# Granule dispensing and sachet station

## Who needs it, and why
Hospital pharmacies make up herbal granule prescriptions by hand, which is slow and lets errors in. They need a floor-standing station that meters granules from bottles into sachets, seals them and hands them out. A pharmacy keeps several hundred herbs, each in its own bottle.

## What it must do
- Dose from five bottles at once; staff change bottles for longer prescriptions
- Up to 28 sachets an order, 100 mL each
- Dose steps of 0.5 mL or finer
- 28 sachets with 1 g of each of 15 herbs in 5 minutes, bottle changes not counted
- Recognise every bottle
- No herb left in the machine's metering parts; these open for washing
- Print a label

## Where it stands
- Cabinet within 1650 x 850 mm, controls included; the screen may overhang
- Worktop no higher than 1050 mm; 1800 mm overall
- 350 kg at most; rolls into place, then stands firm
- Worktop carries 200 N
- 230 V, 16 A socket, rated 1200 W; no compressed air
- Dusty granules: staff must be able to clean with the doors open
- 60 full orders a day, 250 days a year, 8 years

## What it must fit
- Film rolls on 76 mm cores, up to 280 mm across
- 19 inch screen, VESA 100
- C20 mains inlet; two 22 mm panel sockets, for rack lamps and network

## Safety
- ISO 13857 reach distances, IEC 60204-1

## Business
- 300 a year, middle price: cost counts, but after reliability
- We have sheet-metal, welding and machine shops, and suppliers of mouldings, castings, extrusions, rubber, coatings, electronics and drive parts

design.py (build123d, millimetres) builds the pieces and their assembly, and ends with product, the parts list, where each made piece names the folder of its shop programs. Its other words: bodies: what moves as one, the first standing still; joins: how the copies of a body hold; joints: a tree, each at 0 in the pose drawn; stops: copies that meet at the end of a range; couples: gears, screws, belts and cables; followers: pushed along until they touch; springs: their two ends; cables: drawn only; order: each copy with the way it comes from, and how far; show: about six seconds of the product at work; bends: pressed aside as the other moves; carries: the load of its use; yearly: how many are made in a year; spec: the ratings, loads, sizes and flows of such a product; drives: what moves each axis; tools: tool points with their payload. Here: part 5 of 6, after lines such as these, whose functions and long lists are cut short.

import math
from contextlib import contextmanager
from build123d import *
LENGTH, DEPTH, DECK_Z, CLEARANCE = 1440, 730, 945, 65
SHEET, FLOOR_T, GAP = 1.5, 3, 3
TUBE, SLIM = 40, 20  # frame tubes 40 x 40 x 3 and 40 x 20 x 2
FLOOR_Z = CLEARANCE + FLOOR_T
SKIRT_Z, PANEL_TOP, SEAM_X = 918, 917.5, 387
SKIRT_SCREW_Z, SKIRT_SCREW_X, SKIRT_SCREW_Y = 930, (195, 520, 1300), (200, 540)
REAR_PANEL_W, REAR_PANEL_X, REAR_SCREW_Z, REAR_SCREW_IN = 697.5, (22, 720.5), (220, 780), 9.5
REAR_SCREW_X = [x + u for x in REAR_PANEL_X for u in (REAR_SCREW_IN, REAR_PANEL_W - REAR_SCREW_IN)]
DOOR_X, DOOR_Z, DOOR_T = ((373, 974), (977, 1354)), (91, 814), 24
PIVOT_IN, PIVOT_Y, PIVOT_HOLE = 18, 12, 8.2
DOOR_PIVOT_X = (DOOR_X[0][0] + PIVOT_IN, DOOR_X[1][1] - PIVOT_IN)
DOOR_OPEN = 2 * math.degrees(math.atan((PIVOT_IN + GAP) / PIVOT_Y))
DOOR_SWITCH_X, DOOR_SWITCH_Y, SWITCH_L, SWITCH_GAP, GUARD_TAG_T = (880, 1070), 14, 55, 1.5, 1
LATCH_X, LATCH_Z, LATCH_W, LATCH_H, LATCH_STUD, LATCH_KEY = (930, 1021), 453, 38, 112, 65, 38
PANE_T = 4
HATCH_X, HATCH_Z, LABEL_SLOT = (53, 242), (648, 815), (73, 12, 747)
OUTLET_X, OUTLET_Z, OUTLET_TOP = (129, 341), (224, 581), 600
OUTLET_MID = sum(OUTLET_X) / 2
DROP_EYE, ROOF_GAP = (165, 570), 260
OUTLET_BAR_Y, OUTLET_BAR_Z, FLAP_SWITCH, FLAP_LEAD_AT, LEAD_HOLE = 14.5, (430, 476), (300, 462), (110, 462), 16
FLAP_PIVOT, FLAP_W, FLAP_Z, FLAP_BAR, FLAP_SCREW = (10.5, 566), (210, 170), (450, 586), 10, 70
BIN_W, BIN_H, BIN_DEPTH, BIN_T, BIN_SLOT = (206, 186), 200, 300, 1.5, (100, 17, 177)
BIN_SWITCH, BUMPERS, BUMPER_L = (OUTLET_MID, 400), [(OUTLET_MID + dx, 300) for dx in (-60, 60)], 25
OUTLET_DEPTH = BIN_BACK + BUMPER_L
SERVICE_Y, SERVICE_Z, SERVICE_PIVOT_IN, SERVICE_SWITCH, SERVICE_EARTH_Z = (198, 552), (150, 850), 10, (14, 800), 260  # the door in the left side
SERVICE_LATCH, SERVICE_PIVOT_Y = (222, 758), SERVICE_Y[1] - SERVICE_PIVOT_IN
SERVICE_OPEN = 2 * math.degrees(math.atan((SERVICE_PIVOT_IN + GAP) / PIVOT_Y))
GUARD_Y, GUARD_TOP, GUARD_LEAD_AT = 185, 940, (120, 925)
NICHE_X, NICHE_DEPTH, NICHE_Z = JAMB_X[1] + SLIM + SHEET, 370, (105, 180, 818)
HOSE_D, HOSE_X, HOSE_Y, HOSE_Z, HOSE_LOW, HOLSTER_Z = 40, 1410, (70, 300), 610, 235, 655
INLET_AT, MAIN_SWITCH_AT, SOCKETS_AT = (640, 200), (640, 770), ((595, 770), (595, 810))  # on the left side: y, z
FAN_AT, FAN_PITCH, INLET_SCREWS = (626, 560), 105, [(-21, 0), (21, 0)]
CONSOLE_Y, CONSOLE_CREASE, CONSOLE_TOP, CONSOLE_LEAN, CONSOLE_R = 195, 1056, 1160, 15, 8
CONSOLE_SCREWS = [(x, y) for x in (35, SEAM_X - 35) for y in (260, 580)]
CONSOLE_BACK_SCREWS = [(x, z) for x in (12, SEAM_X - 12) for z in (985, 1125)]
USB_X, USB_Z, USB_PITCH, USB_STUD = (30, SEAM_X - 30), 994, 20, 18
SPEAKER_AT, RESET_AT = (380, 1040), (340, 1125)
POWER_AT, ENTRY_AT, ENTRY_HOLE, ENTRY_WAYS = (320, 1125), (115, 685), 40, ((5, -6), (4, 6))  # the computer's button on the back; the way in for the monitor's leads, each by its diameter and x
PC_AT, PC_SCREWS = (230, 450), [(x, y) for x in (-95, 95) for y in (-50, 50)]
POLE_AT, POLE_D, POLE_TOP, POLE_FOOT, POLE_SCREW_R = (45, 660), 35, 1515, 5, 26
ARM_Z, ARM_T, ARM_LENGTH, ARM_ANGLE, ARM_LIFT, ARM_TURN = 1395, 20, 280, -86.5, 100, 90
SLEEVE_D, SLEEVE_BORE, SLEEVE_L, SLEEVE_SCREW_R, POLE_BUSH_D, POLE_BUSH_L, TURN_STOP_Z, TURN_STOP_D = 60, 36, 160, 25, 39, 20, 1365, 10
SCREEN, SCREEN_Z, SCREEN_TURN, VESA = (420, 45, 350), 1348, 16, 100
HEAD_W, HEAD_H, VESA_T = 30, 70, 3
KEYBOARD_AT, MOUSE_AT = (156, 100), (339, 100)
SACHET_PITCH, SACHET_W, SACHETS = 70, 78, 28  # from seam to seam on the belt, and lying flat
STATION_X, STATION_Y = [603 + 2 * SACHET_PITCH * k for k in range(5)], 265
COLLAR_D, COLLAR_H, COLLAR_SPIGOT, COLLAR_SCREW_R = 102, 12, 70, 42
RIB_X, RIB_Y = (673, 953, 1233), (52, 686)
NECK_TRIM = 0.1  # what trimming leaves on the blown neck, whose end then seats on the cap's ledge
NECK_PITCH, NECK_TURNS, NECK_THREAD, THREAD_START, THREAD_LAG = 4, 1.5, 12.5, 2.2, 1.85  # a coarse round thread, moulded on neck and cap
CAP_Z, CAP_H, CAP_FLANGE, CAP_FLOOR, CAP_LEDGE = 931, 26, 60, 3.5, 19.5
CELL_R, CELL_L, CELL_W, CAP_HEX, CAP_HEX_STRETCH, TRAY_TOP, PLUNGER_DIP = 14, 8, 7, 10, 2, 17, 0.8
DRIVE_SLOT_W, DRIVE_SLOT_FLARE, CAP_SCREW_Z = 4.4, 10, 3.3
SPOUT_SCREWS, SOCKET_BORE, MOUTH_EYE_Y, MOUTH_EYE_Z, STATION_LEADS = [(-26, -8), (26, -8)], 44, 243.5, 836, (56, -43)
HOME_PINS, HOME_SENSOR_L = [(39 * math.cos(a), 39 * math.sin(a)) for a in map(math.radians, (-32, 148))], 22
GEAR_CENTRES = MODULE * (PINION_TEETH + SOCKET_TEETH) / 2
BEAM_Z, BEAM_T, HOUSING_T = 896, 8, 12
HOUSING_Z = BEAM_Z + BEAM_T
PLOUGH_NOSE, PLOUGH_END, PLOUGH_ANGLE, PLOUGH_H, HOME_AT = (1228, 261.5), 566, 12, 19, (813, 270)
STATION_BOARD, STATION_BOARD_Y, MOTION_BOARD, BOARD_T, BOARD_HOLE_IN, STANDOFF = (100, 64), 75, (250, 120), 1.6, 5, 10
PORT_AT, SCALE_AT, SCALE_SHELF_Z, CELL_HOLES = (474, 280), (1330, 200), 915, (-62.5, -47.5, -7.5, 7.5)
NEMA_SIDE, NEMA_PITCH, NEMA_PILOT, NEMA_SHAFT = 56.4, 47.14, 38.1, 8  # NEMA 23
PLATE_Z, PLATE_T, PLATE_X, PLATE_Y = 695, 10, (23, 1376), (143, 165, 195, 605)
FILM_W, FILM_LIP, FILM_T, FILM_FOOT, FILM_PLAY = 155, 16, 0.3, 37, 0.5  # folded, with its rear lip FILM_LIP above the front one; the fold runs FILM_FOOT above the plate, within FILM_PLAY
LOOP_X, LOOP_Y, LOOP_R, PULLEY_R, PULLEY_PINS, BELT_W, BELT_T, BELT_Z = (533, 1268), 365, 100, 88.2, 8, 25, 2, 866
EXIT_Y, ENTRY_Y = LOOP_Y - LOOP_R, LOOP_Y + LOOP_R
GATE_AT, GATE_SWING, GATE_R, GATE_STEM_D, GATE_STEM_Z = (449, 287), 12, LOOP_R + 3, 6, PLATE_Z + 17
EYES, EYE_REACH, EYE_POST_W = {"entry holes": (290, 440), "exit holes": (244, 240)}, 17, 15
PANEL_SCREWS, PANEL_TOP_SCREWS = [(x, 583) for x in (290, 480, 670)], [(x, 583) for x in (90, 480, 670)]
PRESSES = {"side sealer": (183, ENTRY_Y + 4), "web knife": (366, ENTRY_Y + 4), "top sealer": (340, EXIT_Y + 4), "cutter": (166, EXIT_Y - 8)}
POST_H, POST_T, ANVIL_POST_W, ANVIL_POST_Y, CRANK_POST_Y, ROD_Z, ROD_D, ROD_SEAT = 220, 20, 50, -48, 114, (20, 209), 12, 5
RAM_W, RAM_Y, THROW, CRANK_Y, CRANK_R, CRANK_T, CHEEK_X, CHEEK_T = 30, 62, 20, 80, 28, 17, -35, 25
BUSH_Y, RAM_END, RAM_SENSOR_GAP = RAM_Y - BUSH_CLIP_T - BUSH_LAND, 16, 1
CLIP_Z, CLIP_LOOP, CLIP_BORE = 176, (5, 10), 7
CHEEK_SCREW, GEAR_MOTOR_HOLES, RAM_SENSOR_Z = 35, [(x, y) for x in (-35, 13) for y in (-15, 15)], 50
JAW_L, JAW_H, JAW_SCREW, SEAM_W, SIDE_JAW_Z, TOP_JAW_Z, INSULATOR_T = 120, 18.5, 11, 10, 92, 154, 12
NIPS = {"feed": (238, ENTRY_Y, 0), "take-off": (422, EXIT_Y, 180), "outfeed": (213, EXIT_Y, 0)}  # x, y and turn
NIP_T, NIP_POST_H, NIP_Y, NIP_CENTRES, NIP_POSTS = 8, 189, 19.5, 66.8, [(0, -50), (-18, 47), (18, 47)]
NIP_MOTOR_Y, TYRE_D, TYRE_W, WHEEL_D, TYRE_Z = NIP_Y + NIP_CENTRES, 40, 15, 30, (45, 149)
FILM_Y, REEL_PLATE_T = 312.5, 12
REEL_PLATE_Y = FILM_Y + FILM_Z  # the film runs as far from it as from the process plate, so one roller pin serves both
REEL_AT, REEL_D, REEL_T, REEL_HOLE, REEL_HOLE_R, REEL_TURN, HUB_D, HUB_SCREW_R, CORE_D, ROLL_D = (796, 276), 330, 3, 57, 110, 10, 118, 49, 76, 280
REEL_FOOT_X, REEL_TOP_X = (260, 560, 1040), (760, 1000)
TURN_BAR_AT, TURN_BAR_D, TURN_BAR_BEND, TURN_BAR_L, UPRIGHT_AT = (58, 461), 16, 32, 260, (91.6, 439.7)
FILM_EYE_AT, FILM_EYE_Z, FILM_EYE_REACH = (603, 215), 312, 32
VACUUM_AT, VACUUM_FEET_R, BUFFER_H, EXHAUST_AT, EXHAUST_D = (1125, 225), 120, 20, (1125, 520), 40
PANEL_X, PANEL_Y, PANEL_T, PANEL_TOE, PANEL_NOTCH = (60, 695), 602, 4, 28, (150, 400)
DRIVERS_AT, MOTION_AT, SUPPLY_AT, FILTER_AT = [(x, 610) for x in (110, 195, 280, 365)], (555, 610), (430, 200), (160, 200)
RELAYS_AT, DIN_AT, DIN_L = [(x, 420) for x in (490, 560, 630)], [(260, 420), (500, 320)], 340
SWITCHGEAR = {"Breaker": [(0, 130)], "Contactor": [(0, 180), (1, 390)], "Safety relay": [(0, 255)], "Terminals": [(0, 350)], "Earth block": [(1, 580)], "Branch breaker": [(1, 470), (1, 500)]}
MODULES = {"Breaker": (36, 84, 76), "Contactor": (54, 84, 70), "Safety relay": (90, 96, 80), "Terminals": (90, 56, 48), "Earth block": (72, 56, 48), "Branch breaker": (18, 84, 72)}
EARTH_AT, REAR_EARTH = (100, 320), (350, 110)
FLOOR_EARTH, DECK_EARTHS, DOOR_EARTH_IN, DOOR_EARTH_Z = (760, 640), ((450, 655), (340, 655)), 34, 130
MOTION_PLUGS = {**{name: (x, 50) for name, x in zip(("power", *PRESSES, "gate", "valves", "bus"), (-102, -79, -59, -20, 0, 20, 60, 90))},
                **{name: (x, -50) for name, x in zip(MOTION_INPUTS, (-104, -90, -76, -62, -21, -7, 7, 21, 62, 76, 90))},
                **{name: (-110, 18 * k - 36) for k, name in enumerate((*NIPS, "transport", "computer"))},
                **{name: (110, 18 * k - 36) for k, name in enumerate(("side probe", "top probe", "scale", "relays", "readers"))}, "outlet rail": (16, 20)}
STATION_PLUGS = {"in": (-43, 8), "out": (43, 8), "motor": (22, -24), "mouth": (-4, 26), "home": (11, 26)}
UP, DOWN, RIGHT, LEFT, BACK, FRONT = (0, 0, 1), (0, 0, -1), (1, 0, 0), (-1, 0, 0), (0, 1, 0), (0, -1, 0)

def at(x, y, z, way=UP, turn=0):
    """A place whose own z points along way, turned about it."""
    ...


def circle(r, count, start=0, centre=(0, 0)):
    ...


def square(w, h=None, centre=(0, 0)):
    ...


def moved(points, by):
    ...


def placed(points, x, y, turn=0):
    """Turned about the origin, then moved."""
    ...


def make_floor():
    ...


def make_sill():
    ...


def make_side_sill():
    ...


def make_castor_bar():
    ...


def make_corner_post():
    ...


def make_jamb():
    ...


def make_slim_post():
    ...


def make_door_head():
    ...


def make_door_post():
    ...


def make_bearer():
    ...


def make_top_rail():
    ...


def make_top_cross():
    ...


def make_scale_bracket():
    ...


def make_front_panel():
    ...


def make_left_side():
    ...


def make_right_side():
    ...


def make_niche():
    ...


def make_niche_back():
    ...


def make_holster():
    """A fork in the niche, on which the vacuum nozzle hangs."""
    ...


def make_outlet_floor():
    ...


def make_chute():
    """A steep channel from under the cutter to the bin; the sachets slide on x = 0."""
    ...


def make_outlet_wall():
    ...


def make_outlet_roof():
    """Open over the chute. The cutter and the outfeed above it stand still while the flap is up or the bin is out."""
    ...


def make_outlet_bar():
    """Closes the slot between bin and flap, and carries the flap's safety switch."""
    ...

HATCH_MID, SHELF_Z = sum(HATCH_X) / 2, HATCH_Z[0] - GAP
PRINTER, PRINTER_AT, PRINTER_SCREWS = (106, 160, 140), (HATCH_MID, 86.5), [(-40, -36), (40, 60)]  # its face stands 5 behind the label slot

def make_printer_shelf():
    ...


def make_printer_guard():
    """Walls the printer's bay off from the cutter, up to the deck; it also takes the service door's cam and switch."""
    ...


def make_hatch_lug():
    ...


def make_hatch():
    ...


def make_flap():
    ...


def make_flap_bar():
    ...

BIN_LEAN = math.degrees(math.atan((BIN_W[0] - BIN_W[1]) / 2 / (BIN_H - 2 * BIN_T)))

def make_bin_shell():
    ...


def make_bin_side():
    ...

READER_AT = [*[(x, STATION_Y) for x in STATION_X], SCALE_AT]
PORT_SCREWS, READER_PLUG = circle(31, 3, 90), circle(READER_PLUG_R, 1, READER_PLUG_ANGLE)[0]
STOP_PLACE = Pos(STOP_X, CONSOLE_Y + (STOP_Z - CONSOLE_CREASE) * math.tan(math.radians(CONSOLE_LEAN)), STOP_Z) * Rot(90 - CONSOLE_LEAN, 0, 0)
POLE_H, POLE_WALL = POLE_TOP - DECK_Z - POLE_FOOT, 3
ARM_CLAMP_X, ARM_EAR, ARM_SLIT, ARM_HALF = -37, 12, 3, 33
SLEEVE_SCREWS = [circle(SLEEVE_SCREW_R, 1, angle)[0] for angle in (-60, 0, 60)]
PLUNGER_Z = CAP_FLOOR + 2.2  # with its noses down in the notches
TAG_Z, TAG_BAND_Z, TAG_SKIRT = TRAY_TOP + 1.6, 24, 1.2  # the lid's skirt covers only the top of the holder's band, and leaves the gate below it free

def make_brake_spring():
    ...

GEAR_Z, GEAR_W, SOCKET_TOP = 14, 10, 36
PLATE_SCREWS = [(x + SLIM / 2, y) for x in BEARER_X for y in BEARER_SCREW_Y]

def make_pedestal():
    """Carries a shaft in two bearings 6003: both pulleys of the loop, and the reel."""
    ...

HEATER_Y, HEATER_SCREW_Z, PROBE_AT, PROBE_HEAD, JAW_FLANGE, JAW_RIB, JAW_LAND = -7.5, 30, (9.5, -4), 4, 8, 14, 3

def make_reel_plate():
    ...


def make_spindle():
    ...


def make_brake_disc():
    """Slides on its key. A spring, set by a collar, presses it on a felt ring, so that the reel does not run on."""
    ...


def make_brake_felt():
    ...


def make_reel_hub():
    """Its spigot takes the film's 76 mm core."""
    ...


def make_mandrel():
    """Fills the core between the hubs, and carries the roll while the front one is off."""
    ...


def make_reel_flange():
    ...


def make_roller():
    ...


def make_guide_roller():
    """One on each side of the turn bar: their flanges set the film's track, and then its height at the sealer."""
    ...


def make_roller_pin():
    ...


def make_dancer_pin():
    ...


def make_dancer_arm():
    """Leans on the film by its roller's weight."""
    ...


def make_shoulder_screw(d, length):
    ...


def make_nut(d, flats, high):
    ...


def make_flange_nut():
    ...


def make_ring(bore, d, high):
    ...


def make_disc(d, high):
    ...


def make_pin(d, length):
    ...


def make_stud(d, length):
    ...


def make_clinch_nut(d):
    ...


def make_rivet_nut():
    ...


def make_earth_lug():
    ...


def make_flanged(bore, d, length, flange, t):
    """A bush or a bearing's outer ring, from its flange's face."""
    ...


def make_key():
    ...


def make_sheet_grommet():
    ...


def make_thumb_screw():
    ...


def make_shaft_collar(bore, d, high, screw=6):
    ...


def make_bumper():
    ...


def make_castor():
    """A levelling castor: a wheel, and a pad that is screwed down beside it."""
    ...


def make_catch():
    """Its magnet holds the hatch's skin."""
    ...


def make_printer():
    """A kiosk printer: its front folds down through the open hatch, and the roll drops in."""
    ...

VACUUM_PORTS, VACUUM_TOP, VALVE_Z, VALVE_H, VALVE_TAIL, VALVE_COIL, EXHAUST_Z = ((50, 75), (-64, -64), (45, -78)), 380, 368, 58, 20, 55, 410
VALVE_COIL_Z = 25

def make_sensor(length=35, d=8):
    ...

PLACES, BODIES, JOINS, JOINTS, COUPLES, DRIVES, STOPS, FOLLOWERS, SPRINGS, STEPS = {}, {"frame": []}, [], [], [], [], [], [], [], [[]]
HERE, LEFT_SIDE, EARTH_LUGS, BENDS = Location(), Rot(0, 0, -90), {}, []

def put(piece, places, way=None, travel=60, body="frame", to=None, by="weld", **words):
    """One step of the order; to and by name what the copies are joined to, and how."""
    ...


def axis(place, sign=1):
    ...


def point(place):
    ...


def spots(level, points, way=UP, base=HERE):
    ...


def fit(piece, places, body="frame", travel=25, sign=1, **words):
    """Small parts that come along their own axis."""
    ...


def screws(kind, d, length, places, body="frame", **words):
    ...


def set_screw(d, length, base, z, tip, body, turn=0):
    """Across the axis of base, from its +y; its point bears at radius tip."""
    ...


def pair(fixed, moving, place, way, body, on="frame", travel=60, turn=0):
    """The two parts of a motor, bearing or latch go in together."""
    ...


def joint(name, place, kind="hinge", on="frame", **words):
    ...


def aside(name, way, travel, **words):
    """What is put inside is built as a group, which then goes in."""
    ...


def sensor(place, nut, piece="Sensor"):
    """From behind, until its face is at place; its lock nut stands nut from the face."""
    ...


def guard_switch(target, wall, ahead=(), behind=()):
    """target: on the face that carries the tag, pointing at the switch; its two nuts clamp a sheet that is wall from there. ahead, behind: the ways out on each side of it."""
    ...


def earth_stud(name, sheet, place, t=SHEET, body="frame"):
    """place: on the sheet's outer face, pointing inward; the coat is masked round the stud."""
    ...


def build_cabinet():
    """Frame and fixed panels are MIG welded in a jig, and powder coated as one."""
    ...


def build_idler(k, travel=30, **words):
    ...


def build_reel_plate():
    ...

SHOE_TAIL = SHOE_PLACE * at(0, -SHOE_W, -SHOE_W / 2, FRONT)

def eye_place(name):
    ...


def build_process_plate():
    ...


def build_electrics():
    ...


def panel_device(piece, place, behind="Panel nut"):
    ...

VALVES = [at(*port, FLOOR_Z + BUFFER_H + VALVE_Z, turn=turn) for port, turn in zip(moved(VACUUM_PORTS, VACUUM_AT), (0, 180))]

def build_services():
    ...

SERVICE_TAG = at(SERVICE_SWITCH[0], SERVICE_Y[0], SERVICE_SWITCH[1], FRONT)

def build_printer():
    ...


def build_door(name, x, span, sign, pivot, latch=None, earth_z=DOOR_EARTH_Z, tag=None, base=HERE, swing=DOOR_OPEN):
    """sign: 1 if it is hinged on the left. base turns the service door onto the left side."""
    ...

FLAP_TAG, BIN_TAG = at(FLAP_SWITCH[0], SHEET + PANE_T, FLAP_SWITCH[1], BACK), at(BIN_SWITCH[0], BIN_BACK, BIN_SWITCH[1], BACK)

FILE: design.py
def build_outlet():
    (y, z), eye = FLAP_PIVOT, at(DROP_EYE[0], OUTLET_DEPTH - 8, DROP_EYE[1], BACK)
    sensor(eye, 8 + SHEET, "Light sensor")  # counts the falling sachets
    fit("Sensor nut", eye * at(0, 0, 8, DOWN), travel=OUTLET_DEPTH + 20)
    fit("Sheet grommet", at(OUTLET_X[1] + SHEET, *FLAP_LEAD_AT, LEFT), travel=15, sign=-1, to=["Outlet wall-1"], by="snap")
    bumpers = fit("Bumper", spots(OUTLET_DEPTH, BUMPERS, FRONT), travel=OUTLET_DEPTH + 20)
    fit("Nut M6", spots(OUTLET_DEPTH + SHEET, BUMPERS, BACK), travel=15)
    guard_switch(BIN_TAG, BUMPER_L, ahead=[(0, -OUTLET_DEPTH, 0)])
    guard_switch(FLAP_TAG, OUTLET_BAR_Y - SHEET - PANE_T, behind=[(0, 0, -100), (0, -150, 0)])
    hinge = at(OUTLET_MID, y, z, LEFT)
    with aside("flap and bar", BACK, 185, then=[(0, 0, -220), (0, -300, 0)], turn={"at": point(hinge), "axis": list(LEFT), "angle": 90}):
        flap = put("Flap", Pos(OUTLET_MID, SHEET, 0), body="flap")
        put("Flap bar", Pos(OUTLET_MID, y, z), BACK, 20, "flap")
        screws("Button", 3, 12, spots(SHEET, [(OUTLET_MID + s * FLAP_SCREW, z) for s in (-1, 1)], FRONT), "flap")
        fit("Guard tag", FLAP_TAG, "flap", 10, to=flap, by="glue")
    for way in (LEFT, RIGHT):
        fit("Flap pivot", at(OUTLET_MID + way[0] * (FLAP_W[0] / 2 + 3), y, z, way), "flap", 60)
    lip = Vector(y, OUTLET_Z[1] - z)
    joint("flap", hinge, range=[0, math.degrees(math.atan2(lip.Y, lip.X) + math.acos((y - SHEET) / lip.length))])
    floor = Pos(OUTLET_MID, GAP, OUTLET_Z[0])
    with aside("welded bin", FRONT, 330):
        shell = put("Bin shell", floor, body="bin")
        for turn in (0, 180):
            side = floor * Pos(0, BIN_DEPTH / 2, 2 * BIN_T) * Rot(0, 0, turn) * Pos(BIN_W[1] / 2 - BIN_T, 0, 0) * Rot(0, BIN_LEAN, 0)
            put("Bin side", side, LEFT if turn else RIGHT, 20, "bin", shell)
        fit("Guard tag", BIN_TAG, "bin", 10, to=shell, by="glue")
    joint("bin", floor * at(0, 0, 0, FRONT), "slide", range=[0, BIN_DEPTH + DOOR_X[0][1] - DOOR_X[0][0] + 50], loose=True)
    STOPS.append({"joint": "bin", "at": 0, "between": shell + bumpers[:1]})
    return flap


def build_deck():
    under = DECK_Z - SHEET
    deck = put("Deck", HERE)
    put("Deck rib", [Pos(x - SLIM / 2, RIB_Y[0], under - SLIM) for x in RIB_X], DOWN, 30, to=deck)
    earth_stud("deck", deck, at(*DECK_EARTHS[0], DECK_Z, DOWN))
    for centre in READER_AT:  # above the steel, which would screen them
        put("Tag reader", Pos(*centre, DECK_Z), UP, 20, to=deck, by="glue")
        if centre != SCALE_AT:
            put("Collar", Pos(*centre, DECK_Z), UP, 20)
            fit("Tapping screw", spots(under, circle(COLLAR_SCREW_R, 3, 90, centre), DOWN), travel=15)
    put("Suction cup", Pos(*PORT_AT, DECK_Z), DOWN, 20)
    fit("Tapping screw", spots(DECK_Z, moved(PORT_SCREWS, PORT_AT)), travel=15)
    fit("Hose tail", at(PORT_AT[0], PORT_AT[1] - 36, DECK_Z - 26, FRONT))


def build_console():
    deck = put("Console deck", HERE)
    feet = circle(POLE_SCREW_R, 3, 0, POLE_AT)
    fit("Clinch nut M5", spots(DECK_Z - SHEET, feet, DOWN), travel=10, to=deck, by="press")
    fit("Clinch nut M3", spots(DECK_Z - SHEET, moved(PC_SCREWS, PC_AT), DOWN), travel=10, to=deck, by="press")
    earth_stud("console deck", deck, at(*DECK_EARTHS[1], DECK_Z, DOWN))
    with aside("welded pole", UP, 20):
        foot = put("Pole foot", Pos(*POLE_AT, DECK_Z))
        pole = put("Pole", Pos(*POLE_AT, DECK_Z + POLE_FOOT), UP, 20, to=foot)
    screws("Cap", 5, 10, spots(DECK_Z + POLE_FOOT, feet))
    put("Computer", Pos(*PC_AT, DECK_Z), UP, 20)
    screws("Cap", 3, 6, spots(DECK_Z + 2, moved(PC_SCREWS, PC_AT)))
    with aside("console hood", UP, POLE_H + 20):
        shell = put("Console shell", HERE)
        sides = put("Console left", HERE, DOWN, 240, to=shell) + put("Console right", HERE, DOWN, 240, to=shell)
        for side, k in zip(sides, (0, 2)):
            fit("Clinch nut M4", spots(DECK_Z + SHEET, CONSOLE_SCREWS[k:k + 2]), travel=10, to=[side], by="press")
            fit("Clinch nut M3", spots(DEPTH - 2 * SHEET, CONSOLE_BACK_SCREWS[k:k + 2], FRONT), travel=10, to=[side], by="press")
        panel_device("Stop button", STOP_PLACE, "Stop contacts")
        panel_device("Reset button", at(SEAM_X, *RESET_AT, RIGHT))
        fit("Speaker", at(SEAM_X - SHEET, *SPEAKER_AT, LEFT), to=sides[1:], by="glue")
        studs = [(x, USB_Z + s * USB_STUD) for x in USB_X for s in (-1, 1)]
        put("Stud M3", spots(CONSOLE_Y, studs, BACK), FRONT, 15, to=shell, by="press")
        for x, inward in zip(USB_X, (80, -80)):
            put("Usb sockets", Pos(x, CONSOLE_Y, USB_Z), BACK, 20, then=[(inward, 0, 0), (0, 0, -100)])
        fit("Nut M3", spots(CONSOLE_Y + SHEET + 2, studs, BACK), travel=10)
    screws("Button", 4, 8, spots(DECK_Z - SHEET, CONSOLE_SCREWS, DOWN))
    put("Grommet", Pos(*ENTRY_AT, CONSOLE_TOP), UP, 15, to=shell, by="snap")
    with aside("back and button", BACK, 30):
        put("Console back", Pos(0, DEPTH - SHEET, 0))
        panel_device("Power button", at(POWER_AT[0], DEPTH, POWER_AT[1], BACK))
    screws("Button", 3, 6, spots(DEPTH, CONSOLE_BACK_SCREWS, BACK))
    return deck, pole


ARM_PLACE = at(*POLE_AT, ARM_Z, turn=ARM_ANGLE)
HEAD_PLACE = ARM_PLACE * at(ARM_LENGTH, 0, 0, turn=SCREEN_TURN - ARM_ANGLE)


def build_monitor(pole):
    foot = Pos(*POLE_AT, ARM_Z - SLEEVE_L - 15)
    collar = put("Stop collar", foot, UP, 320)
    set_screw(6, 10, foot, 7.5, POLE_D / 2, "frame")
    plate = HEAD_PLACE * Pos(0, -HEAD_W / 2 - VESA_T, SCREEN_Z - ARM_Z)
    with aside("arm and screen", UP, 360):
        put("Monitor head", HEAD_PLACE, body="monitor")
        put("Vesa plate", plate, axis(plate * at(0, 0, 0, FRONT)), 20, "monitor")
        screws("Countersunk", 4, 12, spots(0, [(0, -12), (0, 12)], FRONT, plate), "monitor")
        pair("Monitor", "Screen", plate, axis(plate * at(0, 0, 0, FRONT)), "monitor", "monitor", 20)
        screws("Button", 4, 10, spots(VESA_T, square(VESA), BACK, plate), "monitor")
        arm = put("Monitor arm", ARM_PLACE, UP, 160, "monitor")
        screws("Cap", 8, 35, HEAD_PLACE * Pos(0, 0, ARM_T), "monitor")
        with aside("lined sleeve", DOWN, 30):
            guide = put("Arm sleeve", ARM_PLACE, body="monitor")
            for z, way in ((-POLE_BUSH_L, UP), (-SLEEVE_L, DOWN)):
                put("Pole bush", ARM_PLACE * Pos(0, 0, z), way, 30, "monitor", guide, "press")
        screws("Countersunk", 5, 30, spots(ARM_T, SLEEVE_SCREWS, base=ARM_PLACE), "monitor")
        fit("Clamping lever", ARM_PLACE * at(ARM_CLAMP_X, ARM_EAR, ARM_T / 2, BACK, -90), "monitor", 35)
    pin = screws("Cap", 6, 8, ARM_PLACE * at(-POLE_D / 2, 0, TURN_STOP_Z - ARM_Z, LEFT))
    cap = put("Pole cap", Pos(*POLE_AT, POLE_TOP), UP, 30, to=pole, by="glue")
    joint("monitor", ARM_PLACE, "turn-slide", range={"slide": [0, ARM_LIFT], "turn": [-ARM_TURN, ARM_TURN]}, holds_by=arm + pole)
    STOPS.extend([{"joint": "monitor.slide", "at": 0, "between": guide + collar}, {"joint": "monitor.slide", "at": ARM_LIFT, "between": arm + cap}])
    STOPS.extend({"joint": "monitor.turn", "at": s * ARM_TURN, "between": guide + pin} for s in (-1, 1))

def build_bottle(k, base):
    body, lifter = f"dosing {k}", f"plunger {k}"
    cap = put("Cap body", base)
    cover = put("Drive cover", base, DOWN, 30, body)
    put("Cap tray", base, UP, 40, body)
    plunger = put("Plunger", base, UP, 40, lifter)
    seat = base * Pos(0, 0, PLUNGER_Z + 2)
    spring = put("Plunger spring", seat, UP, 40, body)
    put("Tray lid", base, UP, 40, body)
    with aside(f"sealed tag {k}", UP, 40):
        holder = put("Tag holder", base * Pos(0, 0, TAG_Z), body=body)
        put("Cap insert", base * Pos(0, 0, TAG_Z), DOWN, 10, body, holder, "press")
        put("Tag", base * Pos(0, 0, TAG_Z + 24.5), UP, 15, body)
        put("Tag lid", base * Pos(0, 0, TAG_Z + 26.5), UP, 15, body, holder)  # welded by ultrasound, so that no dust or water reaches the tag
    fit("Rotor screw", base * at(0, 0, CAP_SCREW_Z, DOWN), body, 30)
    put("Bottle", base * Pos(0, 0, CAP_LEDGE + NECK_TRIM), UP, NECK_THREAD, then=[(0, 0, 40)], lead=NECK_PITCH, at=point(base))
    joint(lifter, base * Pos(0, 0, PLUNGER_Z), "slide", body, range=[0, PLUNGER_DIP])
    FOLLOWERS.append({"joint": lifter, "between": plunger + cap, "toward": -1})
    SPRINGS.append({"copy": spring[0], "from": [lifter, point(seat)], "to": [body, point(base * Pos(0, 0, TRAY_TOP))]})
    return cap


def build_machine():
    front, door_post, side, bearer = build_cabinet()
    catch = build_printer()
    flap = build_outlet()
    hatch = build_door("hatch", HATCH_X[0] + PIVOT_IN, HATCH_Z, 1, "Hatch pivot")
    with aside("reel side", UP, 950):
        dancer = build_reel_plate()
    screws("Cap", 6, 16, spots(CLEARANCE, [(x, REEL_PLATE_Y + REEL_PLATE_T / 2) for x in REEL_FOOT_X], DOWN))
    build_idler(3, 170, then=[(380, 0, 0), (0, -300, 0)])  # through the door, and under the outlet
    with aside("film sensor", UP, 900):
        put("Sensor post", Pos(*FILM_EYE_AT, FLOOR_Z))
        sensor(at(FILM_EYE_AT[0], FILM_EYE_AT[1] + FILM_EYE_REACH, FILM_EYE_Z, FRONT), FILM_EYE_REACH + 7.5, "Film sensor")  # looks down on the film's edge
    screws("Cap", 6, 16, at(*FILM_EYE_AT, CLEARANCE, DOWN))
    build_services()
    with aside("electrics", UP, 900):
        build_electrics()
    screws("Cap", 4, 8, spots(CLEARANCE, PANEL_SCREWS, DOWN))
    with aside("process", UP, 465):
        band = build_process_plate()
    screws("Cap", 5, 25, spots(PLATE_Z, PLATE_SCREWS), then=[(0, 0, 300)])
    screws("Cap", 6, 20, spots(PLATE_Z, [(x, REEL_PLATE_Y + REEL_PLATE_T / 2) for x in REEL_TOP_X]))
    screws("Cap", 4, 16, spots(PLATE_Z, PANEL_TOP_SCREWS))
    service = build_door("service door", -SERVICE_PIVOT_Y, SERVICE_Z, 1, "Hatch pivot", (-SERVICE_LATCH[0], SERVICE_LATCH[1]), SERVICE_EARTH_Z, SERVICE_TAG, LEFT_SIDE, SERVICE_OPEN)
    STOPS.extend([{"joint": "service door", "at": 0, "between": service + bearer}, {"joint": "service door", "at": SERVICE_OPEN, "between": service + side}])
    put("Turn bar", Pos(*TURN_BAR_AT, PLATE_Z), UP, 300)
    screws("Cap", 8, 20, at(*TURN_BAR_AT, PLATE_Z - PLATE_T, DOWN), then=[(0, 0, -40), (-8, 0, 0), (0, 300, 0)])
    film = put("Film", HERE, in_place="threaded")
    put("Sachet", Pos(LOOP_X[0] + SACHET_PITCH / 2, EXIT_Y, 0), to=band, by="rests", in_place="threaded")
    BENDS.extend(film + [other] for other in (*dancer, "Jaw-1"))
    put("Load cell", Pos(*SCALE_AT, SCALE_SHELF_Z), UP, 40)
    screws("Cap", 4, 12, spots(SCALE_SHELF_Z - 3, [(SCALE_AT[0], SCALE_AT[1] + y) for y in CELL_HOLES[:2]], DOWN), then=[(0, 0, -120), (0, -220, 0)])
    doors = [build_door(name, x, DOOR_Z, sign, "Door pivot", (latch, LATCH_Z), tag=Pos(switch, DOOR_SWITCH_Y, DOOR_Z[1]))
             for name, x, sign, latch, switch in zip(("window door", "plain door"), DOOR_PIVOT_X, (1, -1), LATCH_X, DOOR_SWITCH_X)]
    for name, leaf_copy, shut in zip(("window door", "plain door", "hatch"), (*doors, hatch), (door_post, door_post, catch)):
        STOPS.extend([{"joint": name, "at": 0, "between": leaf_copy + shut}, {"joint": name, "at": DOOR_OPEN, "between": leaf_copy + front}])
    STOPS.append({"joint": "flap", "at": 0, "between": flap + front})
    with aside("station deck", UP, 80):
        build_deck()
    put("Scale pan", Pos(*SCALE_AT, SCALE_SHELF_Z + 12.7), UP, 40)
    screws("Countersunk", 4, 35, spots(DECK_Z + BOARD_T + 6, [(SCALE_AT[0], SCALE_AT[1] + y) for y in CELL_HOLES[2:]]))
    with aside("console", UP, 80):
        deck, pole = build_console()
    screws("Button", 5, 16, spots(DEPTH, [(x, SKIRT_SCREW_Z) for x in SKIRT_SCREW_X], BACK))
    for x, way in ((0, LEFT), (LENGTH, RIGHT)):
        screws("Button", 5, 16, spots(x, [(y, SKIRT_SCREW_Z) for y in SKIRT_SCREW_Y], way))
    build_monitor(pole)
    for k, x in enumerate(REAR_PANEL_X, 1):
        with aside(f"rear panel {k}", BACK, 60):
            earth_stud(f"rear panel {k}", put("Rear panel", Pos(x, DEPTH - SHEET, 0)), at(x + REAR_EARTH[0], DEPTH, REAR_EARTH[1], FRONT))
    screws("Button", 5, 16, spots(DEPTH, [(x, z) for x in REAR_SCREW_X for z in REAR_SCREW_Z], BACK))
    put("Keyboard", Pos(*KEYBOARD_AT, DECK_Z), UP, 30, to=deck, by="rests")
    put("Mouse", Pos(*MOUSE_AT, DECK_Z), UP, 40, to=deck, by="rests")
    for k, x in enumerate(STATION_X, 1):
        with aside(f"bottle {k}", UP, 60):
            cap = build_bottle(k, Pos(x, STATION_Y, CAP_Z))
        JOINS.append([cap[0], f"Collar-{k}", "rests"])


build_machine()


# ---- Cables and hoses ----

CABLES, MAINS, EARTH, POWER, SIGNAL, HOSE = [], "black rubber", "#9bbf30 plastic", "#b3261e plastic", "#8b8f94 plastic", "#b9bcc2 plastic"
HOT, HOT_EARTH, NEUTRAL = "#e8e2d0 silicone", "#9bbf30 silicone", "#2458a6 plastic"
OVERHEAD_Z, DROP_Y, LOOM_Y, BYPASS_X, BYPASS_Y = DECK_Z - 11, 640, 685, PANEL_X[1] + 20, PANEL_Y - 42
LEFT_LANE, TERMINALS_X = PANEL_X[0] - 12, SWITCHGEAR["Terminals"][0][1]
BUS_D = 6  # the stations' cable, with power cores of 1 mm2


def cable(d, finish, *corners, tied=None, bends=1):
    """Straight runs between the corners, with bends of 4.5 diameters' radius; tied names the body that carries the first end, and so many of the bends."""
    corners = [Vector(p) for p in corners]
    corners = [p for p, q in zip(corners, [*corners[1:], None]) if q is None or (q - p).length > 0.1]
    runs = [(b - a).normalized() for a, b in zip(corners, corners[1:])]
    way = [(corners[0], runs[0])]
    for k, (a, b) in enumerate(zip(runs, runs[1:]), 1):
        room = min((corners[k] - corners[j]).length * (0.95 if j in (0, len(runs)) else 0.48) for j in (k - 1, k + 1))
        lead = min(4.5 * d * math.tan(math.radians(a.get_angle(b) / 2)), room)
        way += [(corners[k] - a * lead, a), (corners[k] + b * lead, b)] if lead > 0.5 else []
    way.append((corners[-1], runs[-1]))
    CABLES.append({"d": d, "finish": finish, "through": [[tied if tied and k <= 2 * bends else "frame", [round(v, 2) for v in p], [round(v, 4) for v in a]] for k, (p, a) in enumerate(way)]})


def terminal(centre, u, v, high):
    """On a device of the electrical plate: u to the right, v downward, and high above the plate."""
    return centre[0] + u, PANEL_Y + high, centre[1] - v


def harness(d, finish, way, end, tied=None, bends=1):
    """Follows way to the back of the cabinet, then runs in the loom behind the electrical plate to a terminal."""
    x, _, z = way[-1]
    y = LOOM_Y if x > PANEL_X[1] and end[0] < TERMINALS_X else LOOM_Y + (2.5 if min(x, end[0]) < TERMINALS_X + 45 and x < PANEL_X[1] else -1.5) * (len(CABLES) % 5 + 1)
    elbow = [(x, y, end[2])] if min(abs(x - end[0]), abs(z - end[2])) > 8 * d else []
    cable(d, finish, *way, (x, y, z), *elbow, (end[0], y, end[2]), end, tied=tied, bends=bends)


def motion(name):
    return terminal(MOTION_AT, *MOTION_PLUGS[name], STANDOFF + BOARD_T)


def station(x, name, rise=2.5):
    return x + STATION_PLUGS[name][0], STATION_Y + STATION_BOARD_Y + STATION_PLUGS[name][1], HOUSING_Z + STANDOFF + BOARD_T + rise


def rail(piece, way, side, k=0):
    """A screw of a module on a rail; side is -1 above and 1 below."""
    (number, x), (_, h, high) = SWITCHGEAR[piece][k], MODULES[piece]
    return terminal((x, DIN_AT[number][1]), 9 * way, side * 0.38 * h, 0.65 * high)


def earth(way, side):
    return rail("Earth block", way, side)


def safety(way, side):
    return rail("Safety relay", way, side)


def fused(way, side):
    return rail("Terminals", way, side)


def end_of(place, length):
    return tuple((place * Pos(0, 0, length)).position)


def overhead(x, y):
    """From above (x, y), under the deck to the back, and down behind the process plate."""
    return (x, y, OVERHEAD_Z), (x, DROP_Y - 10, OVERHEAD_Z), (x, DROP_Y - 10, PLATE_Z + 60)


def wire_power():
    inlet, switch, (fx, fz), main = (24, *INLET_AT), (SHEET + 45, *MAIN_SWITCH_AT), FILTER_AT, rail("Breaker", -0.5, -1)
    cable(7, MAINS, inlet, (60, *INLET_AT), (85, PANEL_Y + 24, fz), (fx - 38, PANEL_Y + 24, fz))
    cable(7, MAINS, (fx, PANEL_Y + 24, fz + 27.5), (fx, PANEL_Y + 24, 290), (75, 655, 290), (75, 655, 690), (110, 648, 720), (110, 648, switch[2]), (switch[0], 648, switch[2]))
    cable(7, MAINS, (switch[0], 632, switch[2] + 8), (95, 632, switch[2] + 8), (95, 682, 700), (main[0], 682, 560), (main[0], 682, main[2]), main)
    harness(3, EARTH, [(24, INLET_AT[0] + 8, INLET_AT[1] + 6), (55, INLET_AT[0] + 8, INLET_AT[1] + 6)], terminal(EARTH_AT, 10, 0, 4))
    for name, way in (("floor", 0.5), ("rear panel 1", -2.5), ("rear panel 2", 2.5)):
        x, y, z = EARTH_LUGS[name]
        harness(3, EARTH, [(x, y, z), *[(x, y, z + 60)] * (name == "floor")], earth(way, 1))
    for name, way in (("deck", 1.5), ("console deck", 0.5)):
        x, y, z = EARTH_LUGS[name]
        harness(3, EARTH, [(x, y, z), (x, y, z - 80)], earth(way, -1))
    x, y, z = EARTH_LUGS["window door"]
    harness(3, EARTH, [(x, y, z), (x, 70, z), (x - 45, 130, z), (632, 130, z), (632, BYPASS_Y - 10, z), (BYPASS_X + 10, BYPASS_Y - 10, z)], earth(-0.5, 1), "window door")
    x, y, z = EARTH_LUGS["plain door"]
    harness(3, EARTH, [(x, y, z), (x, 70, z), (x + 45, 100, z), (x + 45, 130, z), (x - 30, 130, z), (x - 30, 170, z), (x + 45, 170, z)], earth(3.5, 1), "plain door")  # the loop takes the door's swing
    x, y, z = EARTH_LUGS["service door"]
    harness(3, EARTH, [(x, y, z), (70, y, z), (140, y - 25, z), (140, BYPASS_Y + 10, z), (LEFT_LANE, BYPASS_Y + 10, z)], earth(-3.5, 1), "service door")
    harness(6, MAINS, [rail("Breaker", -1.5, 1)], terminal(SUPPLY_AT, -104, 28.5, 24))
    harness(6, POWER, [terminal(SUPPLY_AT, -104, -28.5, 24)], fused(4.5, 1))
    for d, finish, source, way, load in ((6, MAINS, rail("Breaker", -0.5, 1), 2.5, rail("Branch breaker", -0.5, -1)), (5, POWER, fused(-2.5, -1), -2.5, fused(0.5, 1))):
        harness(d, finish, [source], rail("Contactor", way, -1))
        harness(d, finish, [rail("Contactor", way, 1)], rail("Contactor", way, -1, 1))
        harness(d, finish, [rail("Contactor", way, 1, 1)], load)
    harness(6, MAINS, [rail("Breaker", 0.5, 1)], rail("Branch breaker", -0.5, -1, 1))
    harness(4, POWER, [fused(0.5, -1)], safety(4.5, -1))
    harness(4, POWER, [safety(4.5, 1)], motion("outlet rail"))
    harness(5, POWER, [fused(4.5, -1)], motion("power"))
    harness(4, POWER, [fused(-3.5, 1)], motion("power"))
    for finish, y, way in ((POWER, FAN_AT[0] - 2, -4.5), (MAINS, FAN_AT[0] + 2, -3.5)):
        harness(2, finish, [(SHEET + 23.5, y, FAN_AT[1] - 60), (SHEET + 23.5, y, FAN_AT[1] - 85), (LEFT_LANE, y, FAN_AT[1] - 85)], fused(way, -1))
    for centre, branch in zip(RELAYS_AT, (0, 0, 1)):
        harness(3, MAINS, [rail("Branch breaker", -0.5, 1, branch)], terminal(centre, -13, -12, 25))
        harness(3, SIGNAL, [motion("relays")], terminal(centre, -13, 12, 25))
    for k, (centre, name) in enumerate(zip(DRIVERS_AT, (*NIPS, "transport"))):
        harness(4, POWER, [safety(3.5, 1) if name == "outfeed" else fused(k - 1.5, -1)], terminal(centre, 39.5, 35, 26))
        harness(4, SIGNAL, [motion(name)], terminal(centre, 39.5, -35, 26))
    x, y = VACUUM_AT
    for finish, z, end in ((MAINS, 500, terminal(RELAYS_AT[2], 13, -12, 25)), (NEUTRAL, 504, rail("Branch breaker", 0.5, 1, 1)), (EARTH, 508, earth(1.5, 1))):
        harness(3, finish, [(x + 64.5, y, z), (x + 115, y, z)], end)
    for valve, lane in zip(VALVES, (1255, 870)):
        x, y, z = (valve * Pos(VALVE_COIL, 0, VALVE_COIL_Z)).position
        harness(4, POWER, [(x, y, z), (lane, y, z)], motion("valves"))


def wire_guards():
    """Each switch, the stop button, the reset and each mirror contact has an input of its own."""
    length = GUARD_TAG_T + SWITCH_GAP + SWITCH_L
    inputs = {name: safety(k - 4.5, -1) for k, name in enumerate(("stop", "service door", "flap", "bin", "window door", "plain door", "reset", "mirror 0", "mirror 1"))}
    harness(4, POWER, [fused(-4.5, 1)], safety(-4.5, 1))
    for name, way in (("guards", -0.5), ("outlet", 0.5)):
        harness(3, SIGNAL, [safety(way, 1)], motion(name))
    for k in (0, 1):
        harness(3, POWER, [safety(k - 2.5, 1)], rail("Contactor", 0.5, 1, k))  # coil
        harness(3, SIGNAL, [rail("Contactor", -0.5, -1, k)], inputs[f"mirror {k}"])
    for x, lane, name in zip(DOOR_SWITCH_X, (880, 866), ("window door", "plain door")):
        harness(4, SIGNAL, [(x, DOOR_SWITCH_Y, DOOR_Z[1] + length), (x, DOOR_SWITCH_Y, 892), (x, 62, 892), (x, 62, 800), (lane, 62, 800), (lane, 62, 490)], inputs[name])
    x, y, z = end_of(FLAP_TAG, length)
    harness(4, SIGNAL, [(x, y, z), (x, *FLAP_LEAD_AT), (380, *FLAP_LEAD_AT), (380, FLAP_LEAD_AT[0], 550), (380, BYPASS_Y, 550), (LEFT_LANE, BYPASS_Y, 550)], inputs["flap"])
    x, y, z = end_of(BIN_TAG, length)
    harness(4, SIGNAL, [(x, y, z), (x, 400, z), (x, 400, 540), (x, BYPASS_Y, 540), (LEFT_LANE, BYPASS_Y, 540)], inputs["bin"])
    (x, y, z), (u, high) = end_of(SERVICE_TAG, length), moved([(0, -3)], GUARD_LEAD_AT)[0]
    harness(4, SIGNAL, [(x, y, z), (x, 100, z), (u, 100, high), (u, DROP_Y - 10, high), (u, DROP_Y - 10, PLATE_Z + 60)], inputs["service door"])
    stop = STOP_PLACE * at(0, 0, -SHEET - 45, DOWN)
    harness(4, SIGNAL, [stop.position, end_of(stop, 60), (110, 400, 1040), (110, 580, 1040), (195, DROP_Y, 1040), (195, DROP_Y, 850)], inputs["stop"])
    y, z = RESET_AT
    harness(3, SIGNAL, [(SEAM_X - 12, y, z), (345, y, z), (345, 580, 1030), (275, DROP_Y, 1030), (275, DROP_Y, 850)], inputs["reset"])


def wire_heaters():
    """Each heater's live, neutral and earth, and each probe's lead, is clipped to the ram, and then hangs in a loop for its stroke."""
    jaw_y, side, top = RAM_Y - INSULATOR_T, PRESSES["side sealer"], PRESSES["top sealer"]
    leads = ((HOT, -1, HEATER_Y - 1.5, 0, [terminal(c, 13, -12, 25) for c in RELAYS_AT[:2]]), (HOT, -1, HEATER_Y + 1.5, 0, [rail("Branch breaker", 0.5, 1)] * 2),
             (HOT_EARTH, 1.5, HEATER_Y, 0, [earth(way, -1) for way in (-1.5, -0.5)]), (HOT, *PROBE_AT, PROBE_HEAD, [motion("side probe"), motion("top probe")]))
    for (finish, u, v, head, ends), (dy, dz) in zip(leads, square(2.2)):
        clip_y, clip_z, low = RAM_Y - CLIP_LOOP[0] + dy, PLATE_Z + CLIP_Z + CLIP_LOOP[1] + dz, PLATE_Z + 90 + dz
        (x, y), z, lane = side, PLATE_Z + SIDE_JAW_Z + JAW_L / 2, 72 + dz
        harness(2, finish, [(x + u, y + jaw_y + v, z + head), (x + u, y + jaw_y + v, z + 13), (x + 23, y + jaw_y + v, z + 13), (x + 23, y + clip_y, clip_z), (lane, y + clip_y, clip_z),
                            (lane, y + clip_y, low), (lane, y + clip_y + 50, low), (lane, y + clip_y + 50, clip_z)], ends[0], "side sealer ram", 4)
        (x, y), z, lane = top, PLATE_Z + TOP_JAW_Z + u, top[0] + 37 + dz
        harness(2, finish, [(x - JAW_L / 2 - head, y + jaw_y + v, z), (x - 76, y + jaw_y + v, z), (x - 76, y + jaw_y + v, clip_z), (x - 32, y + jaw_y + v, clip_z), (x - 18, y + clip_y, clip_z),
                            (lane, y + clip_y, clip_z), (lane, y + clip_y + 30, clip_z), (lane, y + clip_y + 30, low), (lane, y + clip_y + 80, low), *overhead(lane, y + clip_y + 80)], ends[1], "top sealer ram", 6)


def wire_process():
    for name, (x, y) in PRESSES.items():
        u, v, lane = x + CHEEK_X - CHEEK_T - 18.5, y + CRANK_Y, y + CRANK_POST_Y + 32
        low, eye = PLATE_Z + TOP_JAW_Z - 106, (x, y + RAM_Y + RAM_W + RAM_SENSOR_GAP + 35, PLATE_Z + RAM_SENSOR_Z)
        harness(5, POWER, [(u, v + 15, low), (u, lane, low), *overhead(u, lane)] if name == "top sealer" else [(u, v, PLATE_Z + SIDE_JAW_Z + 112), *overhead(u, v)], motion(name))
        harness(3, SIGNAL, [eye] if y > LOOP_Y else [eye, (x, lane, eye[2]), (x - 27, lane, eye[2]), *overhead(x - 27, lane)], motion(name + " ram"))
    plug, z, under = NEMA_SIDE / 2 + 6, PLATE_Z + NIP_T + NIP_POST_H - 49, PLATE_Z - 60
    (feed, take_off, outfeed), ends = (placed([(0, NIP_MOTOR_Y + plug)], *place)[0] for place in NIPS.values()), [terminal(c, 39.5, 0, 26) for c in DRIVERS_AT]
    harness(5, MAINS, [(*feed, z)], ends[0])
    x, y = take_off
    harness(5, MAINS, [(x, y, z), (x, y - 30, z), (x, y - 30, under), (x, BYPASS_Y, under), (BYPASS_X, BYPASS_Y, under)], ends[1])
    x, y = outfeed
    harness(5, MAINS, [(x, y, z), (x, y + 22, z), *overhead(x, y + 22)], ends[2])
    harness(6, MAINS, [(LOOP_X[1], LOOP_Y - plug + 3, PLATE_Z - 118), (LOOP_X[1], LOOP_Y - plug + 3, 530)], ends[3])
    for name in EYES:
        x, y, z = end_of(eye_place(name), 35)
        harness(3, SIGNAL, [(x, y, z), (x, y - 14, z), *overhead(x, y - 14)], motion(name))
    z = PLATE_Z - 85
    harness(4, POWER, [(*GATE_AT, PLATE_Z - PLATE_T - 36), (*GATE_AT, z), (490, GATE_AT[1], z), (490, BYPASS_Y, z), (BYPASS_X, BYPASS_Y, z)], motion("gate"))
    x, y = FILM_EYE_AT
    harness(3, SIGNAL, [(x, y + FILM_EYE_REACH - 45, FILM_EYE_Z), (x, y - 45, FILM_EYE_Z), (x + 20, y - 45, 122), (x + 20, BYPASS_Y, 122), (BYPASS_X, BYPASS_Y, 122)], motion("film"))
    x, z = DROP_EYE
    harness(3, SIGNAL, [(x, OUTLET_DEPTH + 27, z), (x, BYPASS_Y, z), (LEFT_LANE, BYPASS_Y, z)], motion("drop"))
    harness(3, SIGNAL, [(*HOME_AT, BELT_Z + BELT_W + 36), (*HOME_AT, DECK_Z - 5), (HOME_AT[0], DROP_Y, DECK_Z - 5), (HOME_AT[0], DROP_Y, 780)], motion("home"))
    x, y = SCALE_AT
    harness(3, SIGNAL, [(x - 6.35, y - 55, SCALE_SHELF_Z + 6), (x - 70, y - 55, SCALE_SHELF_Z + 6), (x - 70, DROP_Y, SCALE_SHELF_Z + 6), (x - 70, DROP_Y, 770)], motion("scale"))


def wire_stations():
    x, y, z = station(STATION_X[0], "in", BUS_D / 2)
    harness(BUS_D, MAINS, [(x, y, z), (x - 40, y, z), (x - 40, DROP_Y - 20, z), (x - 40, DROP_Y - 20, 830)], motion("bus"))
    for x, after in zip(STATION_X, STATION_X[1:]):
        cable(BUS_D, MAINS, station(x, "out", BUS_D / 2), station(after, "in", BUS_D / 2))
    plug_y, plug_z = STATION_Y - GEAR_CENTRES - NEMA_SIDE / 2 - 6, HOUSING_Z - 49
    for x in STATION_X:
        u, y, z = station(x, "motor", 2)
        cable(4, MAINS, (u, y, z), (x + 58, y, z), (x + 58, 135, z), (x, 135, z), (x, 135, plug_z), (x, plug_y, plug_z))
        (hx, hy), (lx, ly) = moved([HOME_PINS[0], STATION_LEADS], (x, STATION_Y))
        for name, off, start in (("mouth", -2, [(x, MOUTH_EYE_Y, MOUTH_EYE_Z + 45), (x, MOUTH_EYE_Y, BEAM_Z - 6), (x + 35, MOUTH_EYE_Y - 8, BEAM_Z - 6), (lx - 2, ly, BEAM_Z - 12)]),
                                 ("home", 2, [(hx, hy, HOUSING_Z + GEAR_Z - 1 - HOME_SENSOR_L), (hx, hy, BEAM_Z - 15), (lx + 2, ly, BEAM_Z - 15)])):
            (u, v, w), lane, back = station(x, name), lx + off, 395 - 2 * off
            cable(3, SIGNAL, *start, (lane, ly, HOUSING_Z + 7), (lane, back, HOUSING_Z + 7), (u, back, w + 6), (u, v, w + 6))
    plugs, high, low, back = [(x + READER_PLUG[0], y + READER_PLUG[1] + 4.6) for x, y in READER_AT], DECK_Z - 4.5, DECK_Z - 28, 400
    for (x, y), (u, v) in zip(plugs, plugs[1:]):  # from reader to reader, under the deck's ribs
        cable(4, SIGNAL, (x + 2, y, high), (x + 2, back - 45, high), (x + 2, back, low), (u - 2, back, low), (u - 2, back - 45, high), (u - 2, v, high))
    x, y = plugs[0]
    harness(4, SIGNAL, [(x - 2, y, high), (x - 2, DROP_Y - 20, high), (x - 2, DROP_Y - 20, 760)], motion("readers"))  # long enough to stay plugged in while the deck is lifted
    (a, b), c, top = (end_of(valve, VALVE_H) for valve in VALVES), moved(VACUUM_PORTS, VACUUM_AT)[2], FLOOR_Z + BUFFER_H
    cable(38, HOSE, a, (*a[:2], HOSE_Z), (NICHE_X - 24, HOSE_Y[1], HOSE_Z))
    cable(24, HOSE, b, (*b[:2], 650), (PORT_AT[0], 105, 650), (PORT_AT[0], 105, DECK_Z - 26), (PORT_AT[0], PORT_AT[1] - 58, DECK_Z - 26))
    bow = end_of(SHOE_TAIL, 125)
    cable(24, HOSE, (*c, top + VACUUM_TOP), (*c, 530), (*bow[:2], 660), bow, end_of(SHOE_TAIL, 22))
    cable(EXHAUST_D, HOSE, (VACUUM_AT[0], VACUUM_AT[1] + 100, top + EXHAUST_Z), (*EXHAUST_AT, top + EXHAUST_Z), (*EXHAUST_AT, CLEARANCE - 10))  # blows out under the cabinet


def wire_console():
    (x, y), z = PC_AT, DECK_Z + 30
    front, down = lambda u: [(x + u, y - 120, z), (x + u, y - 75, z)], lambda u, low: [(x + u, y + 75, z), (x + u, DROP_Y, z), (x + u, DROP_Y, low)]
    harness(5, POWER, down(35, 860), fused(2.5, -1))
    harness(4, SIGNAL, down(25, 850), motion("computer"))
    for u, (v, w) in zip((-10, -20), SOCKETS_AT):
        cable(5, SIGNAL, *down(u, w + 50), (130, v + 20, w), (80, v, w), (12, v, w))
    data, supply = ([(u, 140, SHELF_Z + PRINTER[2]), (u, 140, high), (u, DROP_Y - 10, high)] for u, high in moved([(2.5, 2), (-2.5, 2)], GUARD_LEAD_AT))
    cable(4, SIGNAL, *data, (data[0][0], DROP_Y - 10, 860), *down(5, 860)[::-1])
    harness(4, POWER, [*supply, (supply[0][0], DROP_Y - 10, PLATE_Z + 60)], fused(3.5, -1))
    for u, port in zip(USB_X, (-60, 60)):
        cable(4, SIGNAL, (u, CONSOLE_Y + 24, USB_Z), (u, CONSOLE_Y + 70, USB_Z), *front(port))
    for finish, off in ((POWER, -2), (MAINS, 2)):
        v, w = SPEAKER_AT[0] + off, SPEAKER_AT[1]
        cable(2, finish, (SEAM_X - SHEET - 21, v, w), (330, v, w), (x + 40 - off, y - 120, w), *front(40 - off))
    u, w = POWER_AT
    cable(3, SIGNAL, (u, DEPTH - 12, w), (u, DEPTH - 60, w), (x + 70, y + 130, z), (x + 70, y + 75, z))
    ways = []  # the monitor's video lead and its supply hang behind it in a loop, which takes the arm's swing and lift
    for d, off in ENTRY_WAYS:
        plug, bow = ((HEAD_PLACE * Pos(90 + off, -HEAD_W / 2 - VESA_T + out, SCREEN_Z - ARM_Z - 90)).position for out in (0, 60))
        u, v = ENTRY_AT[0] + off, ENTRY_AT[1]
        ways.append([plug, bow, (bow.X + 110, 540, 1210), (u + 70, v - 30 + off, 1310), (u, v, 1310), (u, v, 1060)])
    cable(5, MAINS, *ways[0], (x - 65, y + 130, z), (x - 65, y + 75, z), tied="monitor")
    harness(4, POWER, [*ways[1], (182, DROP_Y, 1000), (182, DROP_Y, 850)], fused(2.5, 1), "monitor")


def wire_returns():
    """The 0 V leads of the two heavy runs; each of the lighter cables has its return among its own cores."""
    harness(6, MAINS, [terminal(SUPPLY_AT, -104, -9.5, 24)], fused(3.5, 1))
    harness(5, MAINS, [fused(1.5, 1)], motion("power"))


# Mains, 230 V 16 A: inlet, filter, main switch, leakage breaker. From there: the 24 V supply; a 6 A breaker for the phase-angle SSR of the extractor (1000 W, but 100 W while the contactors are in), which is shut in and runs with the doors open, for cleaning;
# and through two contactors in series a 6 A breaker for the SSRs of the two heaters (200 W each). Neutrals return to those breakers.
# 24 V 25 A and 0 V, each 6 mm2, from the supply to the fused terminals. Control rail, 7 A, never cut: computer, monitor, printer, fan, safety relay, the two vacuum valves, the sensors, and the logic of the motion board and the stations.
# Drive rail, 18 A, through both contactors: three drivers, and the motor stages of the motion board and the stations. Top sealer and cutter stroke together, the other presses in turn, and none while the stations dose.
# Outlet rail, 4 A, from the drive rail through the safety relay's two-channel relay output: the outfeed's driver and the cutter's bridge, which are all that a hand in the outlet can reach.
# The stop button and the coded switches of the three doors each have a two-channel input on the safety relay. Any of them calls a stop of category 1: nips and belt brake, the heaters' SSRs go off, and a press
# that is shut runs back (0.5 s, 120 degrees, 30 mm); then both contactors drop. The relay watches their mirror contacts, and pulls them in again only on the reset button. The power button goes to the computer alone.
# The switches of flap and bin, on two more inputs, cut the outlet rail at once and nothing else: heating, filling and suction go on, and cutting resumes when both are back.
# Feed, take-off, outfeed and loop stepper (2, 2, 2 and 2.8 A): a 4 A driver each, one cable with the encoder's cores; step and direction from the motion board.
# Four worm gear motors (2 A, with encoder): a reversing H-bridge each, limited to 3 A, on the motion board, which also switches the gate's solenoid and the two vacuum valves. Its inputs: four ram sensors, the belt's home
# sensor, the film and drop sensors, two sensors that count the film's holes, the safety relay's two states, two thermocouples and the load cell. It switches the heaters' SSRs, sets the extractor's, and talks RS485 to the computer.
# Station bus (drive rail 8 A, control rail, RS485) from the motion board through the five station boards, which all dose at once. Each drives its stepper (2 A), and reads its encoder, the home sensor that
# lines up the socket's slots, and the sensor that must see the pocket open before a dose. The six tag readers hang on a lead of their own, 5 V 1 A and RS485, from the motion board.
# The monitor has a VGA lead from the computer and a 24 V lead from the terminals.
# Earth: from the inlet to its own screw on the electrical plate, and from the earth block on that plate's rail, each on a clamp of its own, to the floor, the three doors, both decks, both rear panels, both heaters and the extractor.
wire_power()
wire_guards()
wire_console()
wire_heaters()
wire_process()
wire_stations()
wire_returns()


def copies(name, piece):
    return [piece.moved(place) for place in PLACES[name]]


if __name__ == "__main__":
    assembly = Compound(children=[
        *copies("Floor", make_floor()),  # Floor
        *copies("Sill", make_sill()),  # Sill
        *copies("Side sill", make_side_sill()),  # Side sill
        *copies("Castor bar", make_castor_bar()),  # Castor bar
        *copies("Corner post", make_corner_post()),  # Corner post
        *copies("Jamb", make_jamb()),  # Jamb
        *copies("Slim post", make_slim_post()),  # Slim post
        *copies("Bearer", make_bearer()),  # Bearer
        *copies("Door post", make_door_post()),  # Door post
        *copies("Door head", make_door_head()),  # Door head
        *copies("Top rail", make_top_rail()),  # Top rail
        *copies("Top cross", make_top_cross()),  # Top cross
        *copies("Scale bracket", make_scale_bracket()),  # Scale bracket
        *copies("Rivet nut", make_rivet_nut()),  # Rivet nut
        *copies("Front panel", make_front_panel()),  # Front panel
        *copies("Printer shelf", make_printer_shelf()),  # Printer shelf
        *copies("Clinch nut M3", make_clinch_nut(3)),  # Clinch nut M3
        *copies("Hatch lug", make_hatch_lug()),  # Hatch lug
        *copies("Printer guard", make_printer_guard()),  # Printer guard
        *copies("Outlet floor", make_outlet_floor()),  # Outlet floor
        *copies("Outlet bar", make_outlet_bar()),  # Outlet bar

        *copies("Outlet wall", make_outlet_wall()),  # Outlet wall
        *copies("Chute", make_chute()),  # Chute
        *copies("Outlet roof", make_outlet_roof()),  # Outlet roof
        *copies("Niche", make_niche()),  # Niche
        *copies("Niche back", make_niche_back()),  # Niche back
        *copies("Holster", make_holster()),  # Holster
        *copies("Left side", make_left_side()),  # Left side
        *copies("Right side", make_right_side()),  # Right side
        *copies("Stud M4", make_stud(4, 12)),  # Stud M4
        *copies("Earth lug", make_earth_lug()),  # Earth lug
        *copies("Flange nut", make_flange_nut()),  # Flange nut
        *copies("Castor", make_castor()),  # Castor
        *copies("Guard switch", make_sensor(SWITCH_L, 12)),  # Guard switch
        *copies("Switch nut", make_nut(12, 18, 6)),  # Switch nut
        *copies("Sheet grommet", make_sheet_grommet()),  # Sheet grommet
        *copies("Printer", make_printer()),  # Printer
        *copies("Catch", make_catch()),  # Catch
        *copies("Light sensor", make_sensor()),  # Light sensor
        *copies("Sensor nut", make_nut(8, 13, 4)),  # Sensor nut
        *copies("Bumper", make_bumper()),  # Bumper
        *copies("Nut M6", make_nut(6, 10, 5.2)),  # Nut M6
        *copies("Flap", make_flap()),  # Flap
        *copies("Flap bar", make_flap_bar()),  # Flap bar
        *copies("Guard tag", make_disc(16, GUARD_TAG_T)),  # Guard tag
        *copies("Flap pivot", make_shoulder_screw(6, 3)),  # Flap pivot
        *copies("Bin shell", make_bin_shell()),  # Bin shell
        *copies("Bin side", make_bin_side()),  # Bin side
        *copies("Pivot washer", make_ring(8.2, 16, GAP)),  # Pivot washer
        *copies("Hatch", make_hatch()),  # Hatch
        *copies("Clinch nut M6", make_clinch_nut(6)),  # Clinch nut M6
        *copies("Hatch pivot", make_shoulder_screw(8, 8)),  # Hatch pivot
        *copies("Pivot shim", make_ring(8.2, 16, GAP - 0.5)),  # Pivot shim
        *copies("Reel plate", make_reel_plate()),  # Reel plate
        *copies("Pedestal", make_pedestal()),  # Pedestal
        *copies("Shaft bearing outer", make_ring(22.8, 35, 10)),  # Shaft bearing outer
        *copies("Shaft bearing inner", make_ring(17, 22.8, 10)),  # Shaft bearing inner
        *copies("Spindle", make_spindle()),  # Spindle
        *copies("Brake felt", make_brake_felt()),  # Brake felt
        *copies("Key", make_key()),  # Key
        *copies("Brake disc", make_brake_disc()),  # Brake disc
        *copies("Brake spring", make_brake_spring()),  # Brake spring
        *copies("Brake collar", make_shaft_collar(17, 32, 14)),  # Brake collar
        *copies("Reel hub", make_reel_hub()),  # Reel hub
        *copies("Reel flange", make_reel_flange()),  # Reel flange
        *copies("Mandrel", make_mandrel()),  # Mandrel
        *copies("Film roll", make_ring(CORE_D, ROLL_D, FILM_W)),  # Film roll
        *copies("Thumb screw", make_thumb_screw()),  # Thumb screw
        *copies("Roller pin", make_roller_pin()),  # Roller pin
        *copies("Roller", make_roller()),  # Roller
        *copies("Guide roller", make_guide_roller()),  # Guide roller
        *copies("Roller bush", make_flanged(16.03, 18, 12, 24, 1)),  # Roller bush
        *copies("Roller washer", make_ring(8.4, 24, 2)),  # Roller washer
        *copies("Stop pin", make_pin(6, 28)),  # Stop pin
        *copies("Dancer pin", make_dancer_pin()),  # Dancer pin
        *copies("Dancer arm", make_dancer_arm()),  # Dancer arm
        *copies("Dancer pivot", make_shoulder_screw(8, 20)),  # Dancer pivot
